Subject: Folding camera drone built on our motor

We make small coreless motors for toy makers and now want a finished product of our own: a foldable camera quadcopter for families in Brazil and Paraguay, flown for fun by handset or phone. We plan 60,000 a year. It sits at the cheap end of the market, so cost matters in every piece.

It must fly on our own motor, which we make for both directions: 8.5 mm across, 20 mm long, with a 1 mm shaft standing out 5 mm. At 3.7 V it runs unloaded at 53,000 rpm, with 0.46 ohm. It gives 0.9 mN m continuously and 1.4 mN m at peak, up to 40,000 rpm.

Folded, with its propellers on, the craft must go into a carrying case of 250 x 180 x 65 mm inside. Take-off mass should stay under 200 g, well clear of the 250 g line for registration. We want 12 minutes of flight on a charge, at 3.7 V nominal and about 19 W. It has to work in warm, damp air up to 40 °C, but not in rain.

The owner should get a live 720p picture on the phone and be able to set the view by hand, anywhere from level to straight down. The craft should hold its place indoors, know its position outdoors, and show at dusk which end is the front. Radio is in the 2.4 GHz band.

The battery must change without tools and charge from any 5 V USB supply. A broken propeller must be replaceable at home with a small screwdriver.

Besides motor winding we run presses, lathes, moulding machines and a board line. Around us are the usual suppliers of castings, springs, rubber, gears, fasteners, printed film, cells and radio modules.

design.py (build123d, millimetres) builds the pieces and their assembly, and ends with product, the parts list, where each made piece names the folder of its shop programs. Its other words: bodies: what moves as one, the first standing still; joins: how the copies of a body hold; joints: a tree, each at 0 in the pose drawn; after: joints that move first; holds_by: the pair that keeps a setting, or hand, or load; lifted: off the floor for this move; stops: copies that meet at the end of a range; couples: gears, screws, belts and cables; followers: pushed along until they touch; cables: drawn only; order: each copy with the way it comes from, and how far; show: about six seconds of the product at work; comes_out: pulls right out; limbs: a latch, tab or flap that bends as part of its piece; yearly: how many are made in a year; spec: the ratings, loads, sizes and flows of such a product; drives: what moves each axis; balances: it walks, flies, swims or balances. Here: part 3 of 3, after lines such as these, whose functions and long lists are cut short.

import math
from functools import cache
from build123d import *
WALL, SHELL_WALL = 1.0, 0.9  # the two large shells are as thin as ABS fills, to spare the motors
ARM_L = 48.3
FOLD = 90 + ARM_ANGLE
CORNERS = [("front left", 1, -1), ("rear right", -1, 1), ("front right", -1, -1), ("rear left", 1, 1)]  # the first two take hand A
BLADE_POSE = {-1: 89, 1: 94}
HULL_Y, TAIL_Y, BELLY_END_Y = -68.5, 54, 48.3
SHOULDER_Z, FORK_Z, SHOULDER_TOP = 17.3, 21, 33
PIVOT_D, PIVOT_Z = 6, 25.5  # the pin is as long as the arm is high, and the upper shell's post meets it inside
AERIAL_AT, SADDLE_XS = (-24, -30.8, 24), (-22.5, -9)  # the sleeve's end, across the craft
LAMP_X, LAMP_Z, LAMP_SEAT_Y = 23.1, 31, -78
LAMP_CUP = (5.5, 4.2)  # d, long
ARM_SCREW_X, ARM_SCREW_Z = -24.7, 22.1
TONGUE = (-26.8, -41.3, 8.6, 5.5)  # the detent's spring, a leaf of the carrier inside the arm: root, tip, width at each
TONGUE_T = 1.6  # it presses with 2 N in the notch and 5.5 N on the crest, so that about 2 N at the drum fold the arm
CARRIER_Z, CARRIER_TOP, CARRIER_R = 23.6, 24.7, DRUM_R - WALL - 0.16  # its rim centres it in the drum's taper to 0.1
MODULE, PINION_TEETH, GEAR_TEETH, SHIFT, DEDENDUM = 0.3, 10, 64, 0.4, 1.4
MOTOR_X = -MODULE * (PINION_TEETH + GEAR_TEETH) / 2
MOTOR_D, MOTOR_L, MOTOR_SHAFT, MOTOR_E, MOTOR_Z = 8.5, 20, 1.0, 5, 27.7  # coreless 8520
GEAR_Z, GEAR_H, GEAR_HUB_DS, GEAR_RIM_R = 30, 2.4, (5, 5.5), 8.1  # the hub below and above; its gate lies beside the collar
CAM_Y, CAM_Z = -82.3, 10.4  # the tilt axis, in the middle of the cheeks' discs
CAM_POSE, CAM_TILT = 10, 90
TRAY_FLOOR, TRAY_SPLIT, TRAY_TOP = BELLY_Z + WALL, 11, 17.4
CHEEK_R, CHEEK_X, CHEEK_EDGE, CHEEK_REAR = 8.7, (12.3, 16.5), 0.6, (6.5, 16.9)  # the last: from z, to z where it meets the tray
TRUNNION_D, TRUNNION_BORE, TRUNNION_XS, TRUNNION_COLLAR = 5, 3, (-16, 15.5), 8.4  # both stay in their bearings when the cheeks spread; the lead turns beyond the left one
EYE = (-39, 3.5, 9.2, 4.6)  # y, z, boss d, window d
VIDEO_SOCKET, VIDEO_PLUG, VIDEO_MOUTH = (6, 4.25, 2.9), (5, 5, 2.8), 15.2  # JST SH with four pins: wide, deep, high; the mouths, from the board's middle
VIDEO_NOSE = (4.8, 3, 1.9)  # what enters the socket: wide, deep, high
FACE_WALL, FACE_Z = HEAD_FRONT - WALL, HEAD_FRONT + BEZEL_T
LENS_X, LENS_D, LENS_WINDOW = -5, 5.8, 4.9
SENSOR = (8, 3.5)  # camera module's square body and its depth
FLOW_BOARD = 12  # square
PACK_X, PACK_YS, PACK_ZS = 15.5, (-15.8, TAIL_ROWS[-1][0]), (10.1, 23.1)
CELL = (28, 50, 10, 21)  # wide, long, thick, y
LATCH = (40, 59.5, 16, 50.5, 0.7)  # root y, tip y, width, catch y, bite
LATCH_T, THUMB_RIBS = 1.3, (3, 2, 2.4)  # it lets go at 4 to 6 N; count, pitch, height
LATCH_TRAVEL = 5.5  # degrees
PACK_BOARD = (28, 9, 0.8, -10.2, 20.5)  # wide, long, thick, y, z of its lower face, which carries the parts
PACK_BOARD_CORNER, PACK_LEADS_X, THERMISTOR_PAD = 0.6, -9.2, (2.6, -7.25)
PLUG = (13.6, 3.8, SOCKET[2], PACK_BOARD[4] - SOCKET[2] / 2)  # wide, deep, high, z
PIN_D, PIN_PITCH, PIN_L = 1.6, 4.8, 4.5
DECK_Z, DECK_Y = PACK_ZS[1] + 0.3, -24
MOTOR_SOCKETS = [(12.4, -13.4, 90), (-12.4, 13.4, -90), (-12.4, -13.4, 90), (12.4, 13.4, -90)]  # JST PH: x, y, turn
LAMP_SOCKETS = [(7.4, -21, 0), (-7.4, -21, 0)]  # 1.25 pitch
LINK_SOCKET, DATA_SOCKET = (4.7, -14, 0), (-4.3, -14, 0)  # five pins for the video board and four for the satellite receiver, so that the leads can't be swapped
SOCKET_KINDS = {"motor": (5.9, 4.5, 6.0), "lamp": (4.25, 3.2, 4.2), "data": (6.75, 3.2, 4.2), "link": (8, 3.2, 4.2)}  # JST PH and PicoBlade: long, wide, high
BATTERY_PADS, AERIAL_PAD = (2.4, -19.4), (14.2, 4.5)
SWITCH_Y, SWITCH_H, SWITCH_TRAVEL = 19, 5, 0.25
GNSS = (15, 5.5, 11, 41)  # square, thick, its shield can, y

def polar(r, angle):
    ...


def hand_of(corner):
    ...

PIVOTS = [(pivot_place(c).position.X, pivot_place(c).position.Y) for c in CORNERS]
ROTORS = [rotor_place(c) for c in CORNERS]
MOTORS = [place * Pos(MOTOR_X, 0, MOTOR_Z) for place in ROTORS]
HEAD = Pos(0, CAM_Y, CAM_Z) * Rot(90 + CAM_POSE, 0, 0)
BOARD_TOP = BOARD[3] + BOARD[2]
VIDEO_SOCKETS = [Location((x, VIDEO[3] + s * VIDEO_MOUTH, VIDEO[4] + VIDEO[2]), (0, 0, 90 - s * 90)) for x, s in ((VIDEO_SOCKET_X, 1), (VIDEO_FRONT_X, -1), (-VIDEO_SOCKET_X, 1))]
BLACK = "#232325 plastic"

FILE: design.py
MOULDED = {"ABS": ["Lower shell", "Upper shell", "Nose mask", "Deck", "Power button", "Battery tub", "Battery lid", "Camera tray", "Tray lid", "Head front", "Head back",
                   "Left cheek", "Right cheek", "Arm A", "Arm B", "Arm cover A", "Arm cover B", "Carrier"], "PP": ["Propeller A", "Propeller B"], "TPE": ["Foot pad"]}


def made(name, material, finish):
    return {name: {"folder": name.lower().replace(" ", "_"), "material": material, "finish": finish}}


def bought(name, what, material, finish, grams):
    return {name: {"bought": what, "material": material, "finish": finish, "grams": grams}}


MOTOR = "coreless motor 8.5 x 20, shaft 1, 3.7 V, 53000 rpm unloaded, 0.46 ohm, clockwise, red lead plus and blue minus"
REVERSE_MOTOR = "coreless motor 8.5 x 20, shaft 1, 3.7 V, 53000 rpm unloaded, 0.46 ohm, anticlockwise, white lead plus and black minus"
SWITCH = "tactile switch 6 x 6 x 5, surface mount, 1.6 N"
PIECES = {
    **{name: made(name, material, BLACK)[name] for material, names in MOULDED.items() for name in names},
    **made("Headlight lens", "PC", "clear"),
    **made("Propeller cap", "ABS", "chrome"),
    **made("Camera bezel", "stainless steel 304", "stainless steel"),
    **made("Camera faceplate", "PC", "#38383c plastic"),
    **made("Pinion", "PA6", "white plastic"),
    **made("Main gear", "acetal (POM)", BLACK),
    **made("Rotor shaft", "stainless steel 304", "stainless steel"),
    **made("Flight board", "FR4", "green"),
    **made("Video board", "FR4", "green"),
    **made("Pack board", "FR4", "green"),
    **made("Barometer foam", "foam", "black foam"),
    "Shell screw": {"bought": "TAPPING 1.7x6", "finish": "blackened steel"},
    "Small screw": {"bought": "TAPPING 1.4x5", "finish": "blackened steel"},
    "Pod screw": {"bought": "TAPPING 1.4x6", "finish": "blackened steel"},
    "Propeller screw": {"bought": "ISO7045 M1.6x5"},  # with a nylon locking patch on its thread
    "Friction ring": {"bought": "ORING 5x1.2"},
    "Headlight LED": {"bought": "LED 3", "finish": "white plastic"},
    **bought("Motor can", MOTOR, "steel, nickel plated", "nickel", 5.3),
    **bought("Motor shaft", MOTOR, "stainless steel", "steel", 0.18),
    **bought("Reverse motor can", REVERSE_MOTOR, "steel, nickel plated", "nickel", 5.3),
    **bought("Reverse motor shaft", REVERSE_MOTOR, "stainless steel", "steel", 0.18),
    **bought("Bush", "sintered bronze bush 3 x 5 x 3, oil-filled", "sintered bronze", "bronze", 0.24),
    **bought("Thrust washer", "nylon shim washer 3.1 x 5 x 0.3", "nylon", "white plastic", 0.01),
    **bought("Cell", "lithium polymer pouch cell 102850, 3.7 V, 1400 mAh, 15 C, with protection board and thermistor", "foil pouch, lithium polymer", "silver foil", 27),
    **bought("Battery plug", "battery plug for a board, right-angled, 2 pins 1.6 mm, 12 A", "PA6 and plated brass", "black plastic", 0.9),
    **bought("Battery socket", "battery socket for a board, 2 recessed contacts 1.6 mm, 12 A", "PA6 and plated brass", "black plastic", 0.5),
    **bought("Charging socket", "USB micro-B socket, 1.8 A", "stainless steel", "steel", 0.25),
    **bought("Front camera", "camera module 8 x 8, 1280 x 720, USB, 3.3 V 0.3 W", "plastic and glass", "black glass", 0.5),
    **bought("Down camera", "optical-flow camera module 12 x 12 with its own processor, serial, 3.3 V 0.2 W", "plastic and glass", "black glass", 0.6),
    **bought("Video aerial", "2.4 GHz sleeve dipole 3 x 53 with coaxial lead and U.FL plug", "brass", "brass", 0.6),
    **bought("Satellite receiver", "GNSS receiver 15 x 15 with patch aerial and 3-axis compass, I2C, 3 V 0.1 W", "ceramic and FR4", "#b9a58a plastic", 3),
    **bought("Motor socket", "JST PH header B2B-PH-K, 2 pins, 2.0 pitch", "PA6", "white plastic", 0.13),
    **bought("Motor plug", "JST PH plug PHR-2 with crimped contacts", "PA6", "white plastic", 0.1),
    **bought("Lamp socket", "PicoBlade header 53047-0210, 2 pins, 1.25 pitch", "PA6", "white plastic", 0.05),
    **bought("Lamp plug", "PicoBlade plug 51021-0200 with crimped contacts", "PA6", "white plastic", 0.04),
    **bought("Data socket", "PicoBlade header 53047-0410, 4 pins, 1.25 pitch", "PA6", "white plastic", 0.08),
    **bought("Data plug", "PicoBlade plug 51021-0400 with crimped contacts", "PA6", "white plastic", 0.07),
    **bought("Link socket", "PicoBlade header 53047-0510, 5 pins, 1.25 pitch", "PA6", "white plastic", 0.1),
    **bought("Link plug", "PicoBlade plug 51021-0500 with crimped contacts", "PA6", "white plastic", 0.08),
    **bought("Feed socket", "JST SH header SM05B-SRSS-TB, 5 pins, 1.0 pitch", "PA6", "white plastic", 0.09),
    **bought("Feed plug", "JST SH plug SHR-05V-S with crimped contacts", "PA6", "white plastic", 0.06),
    **bought("Video socket", "JST SH header SM04B-SRSS-TB, 4 pins, 1.0 pitch", "PA6", "white plastic", 0.08),
    **bought("Video plug", "JST SH plug SHR-04V-S with crimped contacts", "PA6", "white plastic", 0.05),
    **bought("Barometer", "pressure sensor BMP280, 3 V", "steel and FR4", "steel", 0.01),
    **bought("Switch body", SWITCH, "PA6", "black plastic", 0.25),
    **bought("Switch plunger", SWITCH, "POM", "grey plastic", 0.03),
}


def point(place, *p):
    return [round(v, 3) for v in (place * Pos(*p)).position]


def handed(name, k):
    """The copy of a handed piece at corner k."""
    return f"{name} {'AB'[k // 2]}-{k % 2 + 1}"


def motor(part, k):
    """The can or shaft at corner k: the wheel reverses the motor, so a clockwise propeller has an anticlockwise one."""
    return f"{('Reverse motor', 'Motor')[k // 2]} {part}-{k % 2 + 1}"


def copies(name, first, count):
    return [f"{name}-{first + n}" for n in range(count)]


def put(*names, way=(0, 0, 1), travel=30):
    return {"put": list(names), "from": [round(v, 4) for v in way], "travel": travel}


def group(name, *steps):
    return {"group": name, "steps": list(steps)}


def lead(d, finish, *ways):
    """A cable through (body, point) or (body, point, direction); without a direction it runs on from the point before to the one after."""
    spots = [Vector(w[1]) for w in ways]
    run = lambda k: (spots[k] - spots[max(k - 1, 0)]).normalized() if k == len(ways) - 1 else (spots[k + 1] - spots[k]).normalized() + ((spots[k] - spots[k - 1]).normalized() if k else Vector())
    return {"d": d, "finish": finish, "through": [[w[0], [round(v, 3) for v in spots[k]], [round(v, 3) for v in (Vector(w[2]) if len(w) > 2 else run(k)).normalized()]] for k, w in enumerate(ways)]}


def bend(centre, start, toward, r, *angles):
    """Points and directions on an arc, whose angles count from the direction start to the direction toward."""
    centre, start, toward = Vector(centre), Vector(start).normalized(), Vector(toward).normalized()
    return [(tuple(centre + start * polar(r, a)[0] + toward * polar(r, a)[1]), tuple(toward * polar(1, a)[0] - start * polar(1, a)[1])) for a in angles]


DOWN, BACK, AHEAD = (0, 0, -1), (0, 1, 0), (0, -1, 0)
VIEW = (0, -polar(1, CAM_POSE)[0], -polar(1, CAM_POSE)[1])
BEHIND = tuple(-v for v in VIEW)
PLUG_TOP = {kind: BOARD_TOP + size[2] + 1.3 for kind, size in SOCKET_KINDS.items()}
RATIO = GEAR_TEETH / PINION_TEETH
MOTOR_RATED, MOTOR_PEAK, MOTOR_RPM, GEAR_YIELD = 0.0009, 0.0014, 40000, 0.9  # N m, N m, rpm
PARKED = 30  # the blades lie side by side at this angle to x while the arms fold


def motor_lead(k, s):
    """From the motor's end up the foot, along the arm, down beside the pivot, round a slack loop in the shoulder, to the plug; s = 1 is plus, on pin 1."""
    corner, (px, py, socket_turn) = CORNERS[k], MOTOR_SOCKETS[k]
    _, sx, sy = corner
    place, hand, link = ROTORS[k], hand_of(corner), f"{corner[0]} arm"
    turn = Rot(0, 0, place.orientation.Z)
    at = lambda body, x, y, z, *way: (body, point(place, x, hand * y, z), *([point(turn, way[0], hand * way[1], way[2])] if way else []))
    rear, rise, boss, floor = MOTOR_Z - MOTOR_L + 0.4, MOTOR_X - 4.75, -ARM_L - (17.6 if sy < 0 else 23.7), 19.5 + s * 0.45
    body = [(24, -51.5, 23), (21.5, -42, 28), (19.5, -27, 35.5)] if sy < 0 else [(22, 50.5, 24), (19, 42, 29), (17, 27, 35.5)]
    inward, colours = Vector(-sx * 0.3, -sy, 0).normalized(), ("white", "black") if hand > 0 else ("red", "blue")
    contact = Vector(px, py, PLUG_TOP["motor"]) - Vector(polar(s, socket_turn))
    return lead(0.8, f"{colours[s < 0]} pvc",
                *[at(link, *p, *way) for p, way in bend((rise + 3.2, s * 0.5, rear), (1, 0, 0), DOWN, 3.2, 0, 45, 90, 135, 180)],
                *[at(link, *p, *way) for p, way in bend((rise - 3.7, s * 0.5, CARRIER_Z - 0.8), (1, 0, 0), (0, s * 0.12, 1), 3.7, 0, 35)],
                at(link, ARM_SCREW_X, s * 2.7, 26.8, -1, s * 0.3, 0), at(link, -ARM_L + 1, s * 5.2, 25.7, -1, 0, 0), at(link, -ARM_L - 2.9, s * 4.3, 24.9, -1, -s * 0.65, -0.55),
                at(link, -ARM_L - 5.45, s * 1.45 + 1.05, 21.9, -0.7, 0.32 - s * 0.37, -1),
                *[at("frame", *p, *way) for p, way in bend((-ARM_L - 10.3, 0.2, floor), (0, 1, 0), (-1, 0, 0), 3.4, 5 + 10 * s, 55, 100)],
                *[at("frame", *p, *way) for p, way in bend((-ARM_L - 17.5, -3.1, floor), (1, 0, 0), (0, -1, 0), 4, 0, 45)],
                at("frame", boss, -7.1, floor + 0.5, -1, 0, 0.15),
                *[("frame", (sx * x, y, z + s * 0.45)) for x, y, z in body],
                *[("frame", *way) for way in bend(contact - inward * 2.8, (0, 0, 1), inward, 2.8, 0, 45, 90)])

def lamp_lead(sx, s):
    """s = -1 is the anode's, on pin 1."""
    x, y, _ = LAMP_SOCKETS[sx < 0]
    return lead(0.7, "red pvc" if s < 0 else "black pvc", ("frame", (sx * LAMP_X + s * 1.27, LAMP_SEAT_Y + LAMP_CUP[1] + 5, LAMP_Z), BACK), ("frame", (sx * 22.3 + s * 0.5, -56, 32)),
                ("frame", (sx * 15 + s * 0.5, -36, 35)), ("frame", (x + s * 0.62, y - 3, PLUG_TOP["lamp"] + 3), BACK), ("frame", (x + s * 0.62, y, PLUG_TOP["lamp"]), DOWN))


def camera_lead(s, colour):
    """A core from the front camera round a slack loop in the head, through the left trunnion and its cheek, to the plug."""
    lift, r, lane, wall, channel = 0.4 * s, 1.6, TRUNNION_XS[1] + 0.7, CHEEK_X[1] - 1.5, CHEEK_X[0] + 1
    x, y, z = point(VIDEO_SOCKETS[1], -s, PLUG_BACK, VIDEO_SOCKET[2] / 2)
    head = lambda p, way: ("camera", point(HEAD, *p), point(Location((0, 0, 0), HEAD.orientation), *way))
    return lead(0.4, colour, *[head(*way) for way in bend((LENS_X + 4, lift, FACE_WALL - SENSOR[1]), (-1, 0, 0), DOWN, 4, 0, 45, 90)],
                head((8, lift, 0), (1, 0, 0)), head((10.5, lift, 0), (1, 0, 0)),
                *[("frame", *way) for way in bend((lane - r, CAM_Y + r, CAM_Z + lift), AHEAD, (1, 0, 0), r, 0, 45, 90)],
                ("frame", (wall, CAM_Y + 5, CAM_Z + lift), (-0.4, 1, 0)), ("frame", (channel, HULL_Y - 1.5, z - 1 + lift), BACK),
                *[("frame", *way) for way in bend((channel - r, y - 2 * r - 1, z - 1 + lift), (1, 0, 0), BACK, r, 0, 45, 90)],
                *[("frame", *way) for way in bend((x + r, y - 1, z), AHEAD, (-1, 0, 0), r, 0, 45, 90)], ("frame", (x, y, z), BACK))


def flow_lead(s, colour):
    """A core from the downward camera, round the video board's rear edge, to the plug."""
    x, y, z = point(VIDEO_SOCKETS[2], -s, PLUG_BACK, VIDEO_SOCKET[2] / 2)
    low = TRAY_FLOOR + 0.5
    return lead(0.4, colour, ("frame", (x + 1, EYE[0] + FLOW_BOARD / 2, low), BACK), *[("frame", *way) for way in bend((x, y, (z + low) / 2), DOWN, BACK, (z - low) / 2, 0, 45, 90, 135, 180)])


def video_lead(s, colour):
    """A core from the video board's plug up to the flight board's; both rows lie the same way round."""
    x, y, z = point(VIDEO_SOCKETS[0], s, PLUG_BACK, VIDEO_SOCKET[2] / 2)
    end = LINK_SOCKET[0] + 1.25 * s
    return lead(0.6, colour, *[("frame", *way) for way in bend((x, y, z + 2), DOWN, BACK, 2, 0, 45, 90)], ("frame", (x, y + 2, 25), (0, 0, 1)),
                ("frame", (end, -25, 33)), ("frame", (end, -18, 38), BACK), ("frame", (end, LINK_SOCKET[1], PLUG_TOP["link"]), DOWN))


def satellite_lead(s, colour):
    _, _, can, y = GNSS
    end = DATA_SOCKET[0] + 1.25 * s
    return lead(0.6, colour, ("frame", (s - 3, y - can / 2, DECK_Z + WALL + 0.9), AHEAD), ("frame", (s - 5, 27.5, 29.5)), ("frame", (s - 7, SWITCH_Y, 35.5)), ("frame", (end, -10, 38), AHEAD),
                ("frame", (end, DATA_SOCKET[1], PLUG_TOP["data"]), DOWN))


def parked(k, folded):
    corner = CORNERS[k]
    return 2160 + (hand_of(corner) * (ROTORS[k].orientation.Z - PARKED) + BLADE_POSE[corner[2]]) % 180 + FOLD * folded


PLUG_BACK = VIDEO_PLUG[1] - VIDEO_NOSE[1]
DATA_CORES = [(-1.5, "red pvc"), (-0.5, "white pvc"), (0.5, "yellow pvc"), (1.5, "black pvc")]  # supply, two signals, ground
LINK_CORES = [(-2, "red pvc"), (-1, "white pvc"), (0, "yellow pvc"), (1, "black pvc"), (2, "black pvc")]  # supply, two signals, two grounds
NAMES = [c[0] for c in CORNERS]
WIRE_PARTS = [(kind, n + 1) for kind, count in (("Motor", 4), ("Lamp", 2), ("Data", 1), ("Link", 1)) for n in range(count)]
VIDEO_PARTS = [("Feed", 1), ("Video", 1), ("Video", 2)]
HEAD_PARTS = ["Head front-1", "Head back-1", "Camera bezel-1", "Camera faceplate-1", "Front camera-1", "Friction ring-1", *copies("Small screw", 11, 2)]

product = {
    "name": "Foldable camera quadcopter",
    "yearly": 60000,
    "pieces": PIECES,
    "bodies": {
        "frame": ["Lower shell-1"],
        **{f"{n} arm": [handed("Arm", k), handed("Arm cover", k), motor("can", k), *(f"{p}-{k + 1}" for p in ("Carrier", "Foot pad", "Bush")), f"Bush-{k + 5}", *copies("Pod screw", 3 * k + 1, 3)]
           for k, n in enumerate(NAMES)},
        **{f"{n} rotor": [handed("Propeller", k), *(f"{p}-{k + 1}" for p in ("Rotor shaft", "Main gear", "Thrust washer", "Propeller screw", "Propeller cap"))] for k, n in enumerate(NAMES)},
        **{f"{n} pinion": [motor("shaft", k), f"Pinion-{k + 1}"] for k, n in enumerate(NAMES)},
        "camera": HEAD_PARTS,
        "pack": ["Battery tub-1", "Battery lid-1", "Cell-1", "Battery socket-1", "Charging socket-1", "Pack board-1"],
        "button": ["Switch plunger-1", "Power button-1"],
    },
    "joins": [
        # A plug's "press" is its housing's friction lock, and it pulls out by hand; the battery's "weld" is ultrasonic
        # The motor's "press" is the spring of the slit sleeve, between its shoulder and the rib in the foot
        *[join for k in range(4) for join in (
            [f"Bush-{k + 1}", f"Carrier-{k + 1}", "press"], [f"Bush-{k + 5}", handed("Arm", k), "press"], [motor("can", k), f"Carrier-{k + 1}", "press"],
            [f"Foot pad-{k + 1}", handed("Arm cover", k), "snap"], [f"Pinion-{k + 1}", motor("shaft", k), "press"],
            [f"Main gear-{k + 1}", f"Rotor shaft-{k + 1}", "press"], [f"Propeller cap-{k + 1}", handed("Propeller", k), "press"])],
        *[join for n in (1, 2) for join in ([f"Headlight lens-{n}", "Nose mask-1", "glue"], [f"Headlight LED-{n}", f"Headlight lens-{n}", "glue"])],
        *[join for kind, n in WIRE_PARTS for join in ([f"{kind} socket-{n}", "Flight board-1", "solder"], [f"{kind} plug-{n}", f"{kind} socket-{n}", "press"])],
        *[join for kind, n in VIDEO_PARTS for join in ([f"{kind} socket-{n}", "Video board-1", "solder"], [f"{kind} plug-{n}", f"{kind} socket-{n}", "press"])],
        ["Battery plug-1", "Flight board-1", "solder"], ["Switch body-1", "Flight board-1", "solder"], ["Power button-1", "Switch plunger-1", "press"], ["Barometer-1", "Flight board-1", "solder"], ["Barometer foam-1", "Flight board-1", "glue"],
        ["Satellite receiver-1", "Deck-1", "glue"], ["Down camera-1", "Camera tray-1", "glue"], ["Video aerial-1", "Lower shell-1", "glue"],
        ["Front camera-1", "Head front-1", "glue"], ["Camera bezel-1", "Head front-1", "glue"], ["Camera faceplate-1", "Head front-1", "glue"], ["Cell-1", "Battery tub-1", "glue"], ["Battery lid-1", "Battery tub-1", "weld"],
        ["Battery socket-1", "Pack board-1", "solder"], ["Charging socket-1", "Pack board-1", "solder"],
    ],
    "joints": [
        *[joint for k, n in enumerate(NAMES) for hand in [hand_of(CORNERS[k])] for joint in (
            {"name": f"{n} fold", "type": "hinge", "on": "frame", "moves": f"{n} arm", "at": [*PIVOTS[k], PIVOT_Z], "axis": [0, 0, hand], "range": [0, FOLD], "holds_by": [f"Carrier-{k + 1}", "Lower shell-1"]},
            {"name": f"{n} propeller", "type": "hinge", "on": f"{n} arm", "moves": f"{n} rotor", "at": point(ROTORS[k], 0, 0, GEAR_Z), "axis": [0, 0, -hand]},
            {"name": f"{n} motor", "type": "hinge", "on": f"{n} arm", "moves": f"{n} pinion", "at": point(MOTORS[k], 0, 0, 0), "axis": [0, 0, -hand]})],
        # The head is set with the craft in the hand: halfway down, its lower edge swings nearly 2 below the pads
        {"name": "tilt", "type": "hinge", "on": "frame", "moves": "camera", "at": [0, CAM_Y, CAM_Z], "axis": [1, 0, 0], "range": [-CAM_POSE, CAM_TILT - CAM_POSE],
         "holds_by": ["Friction ring-1", "Right cheek-1"], "lifted": True},
        {"name": "battery", "type": "slide", "on": "frame", "moves": "pack", "at": [0, TAIL_Y, PLUG[3]], "axis": [0, 1, 0], "range": [0, TAIL_Y - PACK_YS[0] + 2], "comes_out": True,
         "after": {"latch": LATCH_TRAVEL}, "holds_by": ["latch", "Deck-1"]},
        {"name": "power", "type": "slide", "on": "frame", "moves": "button", "at": [0, SWITCH_Y, BOARD_TOP + SWITCH_H], "axis": [0, 0, -1], "range": [0, SWITCH_TRAVEL], "holds_by": ["Switch plunger-1", "Switch body-1"]},
    ],
    "limbs": [
        *[{"name": f"{n} detent", "of": f"Carrier-{k + 1}", "box": [[TONGUE[1] - 0.3, -TONGUE[2] / 2 - 0.3, FORK_Z - 1], [TONGUE[0], TONGUE[2] / 2 + 0.3, CARRIER_TOP + 0.1]],
           "at": point(ROTORS[k], TONGUE[0], 0, CARRIER_TOP - TONGUE_T / 2), "axis": point(Rot(0, 0, ROTORS[k].orientation.Z), 0, 1, 0), "range": [0, 4.5]} for k, n in enumerate(NAMES)],
        {"name": "latch", "of": "Battery lid-1", "box": [[-LATCH[2] / 2 - 0.3, LATCH[0], PACK_ZS[1] - LATCH_T - 0.1], [LATCH[2] / 2 + 0.3, LATCH[1] + 0.3, PACK_ZS[1] + THUMB_RIBS[2] + 0.1]],
         "at": [0, LATCH[0], PACK_ZS[1] - LATCH_T / 2], "axis": [-1, 0, 0], "range": [0, LATCH_TRAVEL]},
    ],
    "followers": [{"joint": f"{n} detent", "between": [f"{n} detent", "Lower shell-1"], "toward": -1} for n in NAMES],
    "stops": [
        *[stop for k, n in enumerate(NAMES) for stop in ({"joint": f"{n} fold", "at": 0, "between": [handed("Arm", k), "Lower shell-1"]}, {"joint": f"{n} fold", "at": FOLD, "between": [handed("Arm", k), "Lower shell-1"]})],
        {"joint": "tilt", "at": -CAM_POSE, "between": ["Head back-1", "Right cheek-1"]}, {"joint": "tilt", "at": CAM_TILT - CAM_POSE, "between": ["Head back-1", "Right cheek-1"]},
        {"joint": "battery", "at": 0, "between": ["Battery tub-1", "Lower shell-1"]},
        {"joint": "power", "at": SWITCH_TRAVEL, "between": ["Switch plunger-1", "Switch body-1"]},
    ],
    "couples": [{"follows": f"{n} motor", "drive": f"{n} propeller", "ratio": -RATIO, "between": [f"Pinion-{k + 1}", f"Main gear-{k + 1}"]} for k, n in enumerate(NAMES)],
    "drives": [{"joint": f"{n} propeller", "by": [motor("can", k), motor("shaft", k)], "rated": round(MOTOR_RATED * RATIO * GEAR_YIELD, 4), "peak": round(MOTOR_PEAK * RATIO * GEAR_YIELD, 4),
                "speed": round(MOTOR_RPM * 6 / RATIO)} for k, n in enumerate(NAMES)],
    "balances": True,
    # Rails. VBAT: the cell, 3.7 V, 5 A in hover and 8.8 A at peak, through its protection board, the 10 A fuse, the pack's socket and the 12 A plug under the flight board.
    # The pack charges outside the craft: 5 V, 0.5 A from its USB socket through the charger on the pack board, which reads the cell's thermistor over the white lead.
    # VSW: VBAT behind the P-channel switch Q5 and a 1 A resettable fuse, 0.75 A; the power button closes it and the controller holds it, so a second press cuts controller, radio, lamps and video.
    # +3V0: regulator U5, 0.1 A, for controller, inertial sensor, barometer, radio, satellite receiver and compass.
    # +3V3: the video board's step-down converter, from VSW, which it follows when the cell sags under 3.4 V; 0.5 A of its 2 A, for its processor and both cameras.
    # Motors: VBAT on pin 1 and the MOSFETs Q1 to Q4 on pin 2 (5 A each, 2 A drawn at full throttle; gates pulled down when the controller is off), sockets J1 to J4, two 0.8 mm leads each.
    # A blocked motor would draw 8 A: the controller reads a 20 milliohm shunt under each MOSFET, holds the mean to 2.3 A, the peak torque's, and stops all four if one stays at that limit for 0.2 s.
    # Headlights: VSW through 47 ohms and Q6, sockets J5 and J6. Video board: socket J7, five pins. Satellite receiver with compass: socket J8, four pins, I2C.
    # The cameras plug into the video board and run together: the front one on USB, the downward one on a serial line. No brakes, encoders or fans.
    "cables": [
        *[motor_lead(k, s) for k in range(4) for s in (1, -1)],
        *[lamp_lead(sx, s) for sx in (1, -1) for s in (1, -1)],
        *[lead(1.6, colour, *[("pack", *way) for way in bend((PACK_LEADS_X - s * PIN_PITCH / 2, PACK_BOARD[3] + 5.45, PACK_BOARD[4]), DOWN, AHEAD, 5.45, 8, 49, 90)])
          for s, colour in ((1, "red silicone"), (-1, "black silicone"))],
        lead(0.6, "white pvc", ("pack", (THERMISTOR_PAD[0], CELL[3] - CELL[1] / 2 - 1.5, 15.5), (0, -1, 2)), ("pack", (*THERMISTOR_PAD, PACK_BOARD[4]), (0, 0, 1))),
        *[video_lead(*core) for core in LINK_CORES],
        *[cable(*core) for cable in (satellite_lead, camera_lead, flow_lead) for core in DATA_CORES],
        lead(0.8, "grey pvc", *[("frame", *way) for way in bend(Vector(AERIAL_AT) + Vector(0, -2.8, 0), BACK, (-1, 0, 0), 2.8, 0, 45, 90, 135, 180)],
             ("frame", (-13, -39, 20)), ("frame", (-2, -40.6, 15.6), (1, 0, -0.1))),
        lead(0.7, "black pvc", ("frame", (*AERIAL_PAD, BOARD_TOP), (0, 0, 1)), ("frame", (AERIAL_PAD[0] - 3.5, AERIAL_PAD[1] + 1, BOARD_TOP + 8)), ("frame", (6.5, AERIAL_PAD[1] + 20, BOARD_TOP + 10), BACK)),
    ],
    "order": [
        # Each lead is laid, and plugged or soldered, at the step that puts its piece; the steps name the pieces only
        *[step for k, n in enumerate(NAMES) for i in [k + 1] for step in (
            group(f"{n} shaft", {"put": [f"Rotor shaft-{i}"]}, put(f"Main gear-{i}", way=DOWN), put(f"Thrust washer-{i}")),
            group(f"{n} motor", {"put": [motor("can", k), motor("shaft", k)]}, put(f"Pinion-{i}", travel=6)),
            group(f"{n} carrier", {"put": [f"Carrier-{i}"]}, put(f"Bush-{i}", travel=8), put(f"@{n} motor", way=DOWN)),
            group(f"{n} foot", {"put": [handed("Arm cover", k)]}, put(f"Foot pad-{i}", way=DOWN, travel=6)),
            group(f"{n} arm", {"put": [handed("Arm", k)]}, put(f"Bush-{i + 4}", way=DOWN), put(f"@{n} shaft", way=DOWN), put(f"@{n} carrier", way=DOWN), put(f"@{n} foot", way=DOWN),
                  put(*copies("Pod screw", 3 * k + 1, 3), way=DOWN)))],
        group("head", {"put": ["Head front-1"]}, put("Camera bezel-1", way=VIEW, travel=6), put("Camera faceplate-1", way=VIEW, travel=6), put("Front camera-1", way=BEHIND, travel=14),
              put("Head back-1", way=BEHIND, travel=14), put(*copies("Small screw", 11, 2), way=BEHIND, travel=16), put("Friction ring-1", way=(-1, 0, 0), travel=6),
              put("Left cheek-1", way=(1, 0, 0), travel=8), put("Right cheek-1", way=(-1, 0, 0), travel=8)),
        group("video", {"put": ["Video board-1"]}, put(*(f"{kind} socket-{n}" for kind, n in VIDEO_PARTS), travel=10), put("Feed plug-1", "Video plug-2", way=BACK, travel=8),
              put("Video plug-1", way=AHEAD, travel=8)),
        group("module", {"put": ["Camera tray-1"]}, put("Down camera-1"), put("@video"), put("@head"), put("Tray lid-1"), put("Shell screw-16")),
        group("board", {"put": ["Flight board-1"]}, put(*(f"{kind} socket-{n}" for kind, n in WIRE_PARTS), "Barometer-1", travel=10), put("Switch body-1", "Switch plunger-1", travel=10),
              put("Battery plug-1", way=DOWN, travel=10), put("Power button-1", "Barometer foam-1", travel=10)),
        group("nose", {"put": ["Nose mask-1"]}, put(*copies("Headlight lens", 1, 2), way=BACK, travel=14), put(*copies("Headlight LED", 1, 2), way=BACK, travel=10)),
        group("charger", {"put": ["Pack board-1"]}, put("Battery socket-1", "Charging socket-1", way=DOWN, travel=10)),
        group("pack", {"put": ["Battery tub-1"]}, put("Cell-1"), put("@charger"), put("Battery lid-1")),
        {"put": ["Lower shell-1"]}, put("@module", way=DOWN), put(*copies("Shell screw", 13, 3)), put("Video aerial-1"), put("Deck-1"), put(*copies("Small screw", 1, 4)), put("Satellite receiver-1"),
        put("@nose", way=AHEAD), put(*copies("Small screw", 9, 2), way=BACK, travel=10), put("@board"), put(*copies("Small screw", 5, 4)),
        *[put(f"@{n} arm", travel=40) for n in NAMES],
        put(*(f"{kind} plug-{n}" for kind, n in WIRE_PARTS), travel=15), put("Upper shell-1"), put(*copies("Shell screw", 1, 12), way=DOWN, travel=40),
        put("@pack", way=BACK, travel=80),
        put(*(handed("Propeller", k) for k in range(4)), travel=12), put(*copies("Propeller screw", 1, 4), travel=12), put(*copies("Propeller cap", 1, 4), travel=8),
    ],
    "show": [
        {"move": {"power": SWITCH_TRAVEL}, "seconds": 0.2},
        {"move": {"power": 0}, "light": True, "seconds": 0.2},
        {"move": {"tilt": CAM_TILT - CAM_POSE, **{f"{n} propeller": 1080 for n in NAMES}}, "seconds": 1.5, "steady": True},
        {"move": {"tilt": 0, **{f"{n} propeller": parked(k, 0) for k, n in enumerate(NAMES)}}, "seconds": 1.6, "steady": True},
        {"move": {**{f"{n} fold": FOLD for n in NAMES}, **{f"{n} propeller": parked(k, 1) for k, n in enumerate(NAMES)}}, "seconds": 1.5},
        {"move": {**{f"{n} fold": 0 for n in NAMES}, **{f"{n} propeller": parked(k, 0) for k, n in enumerate(NAMES)}}, "seconds": 1.3},
    ],
    "spec": {"grams": 150, "volts": 3.7, "watts": 19, "run_hours": 0.2},
}
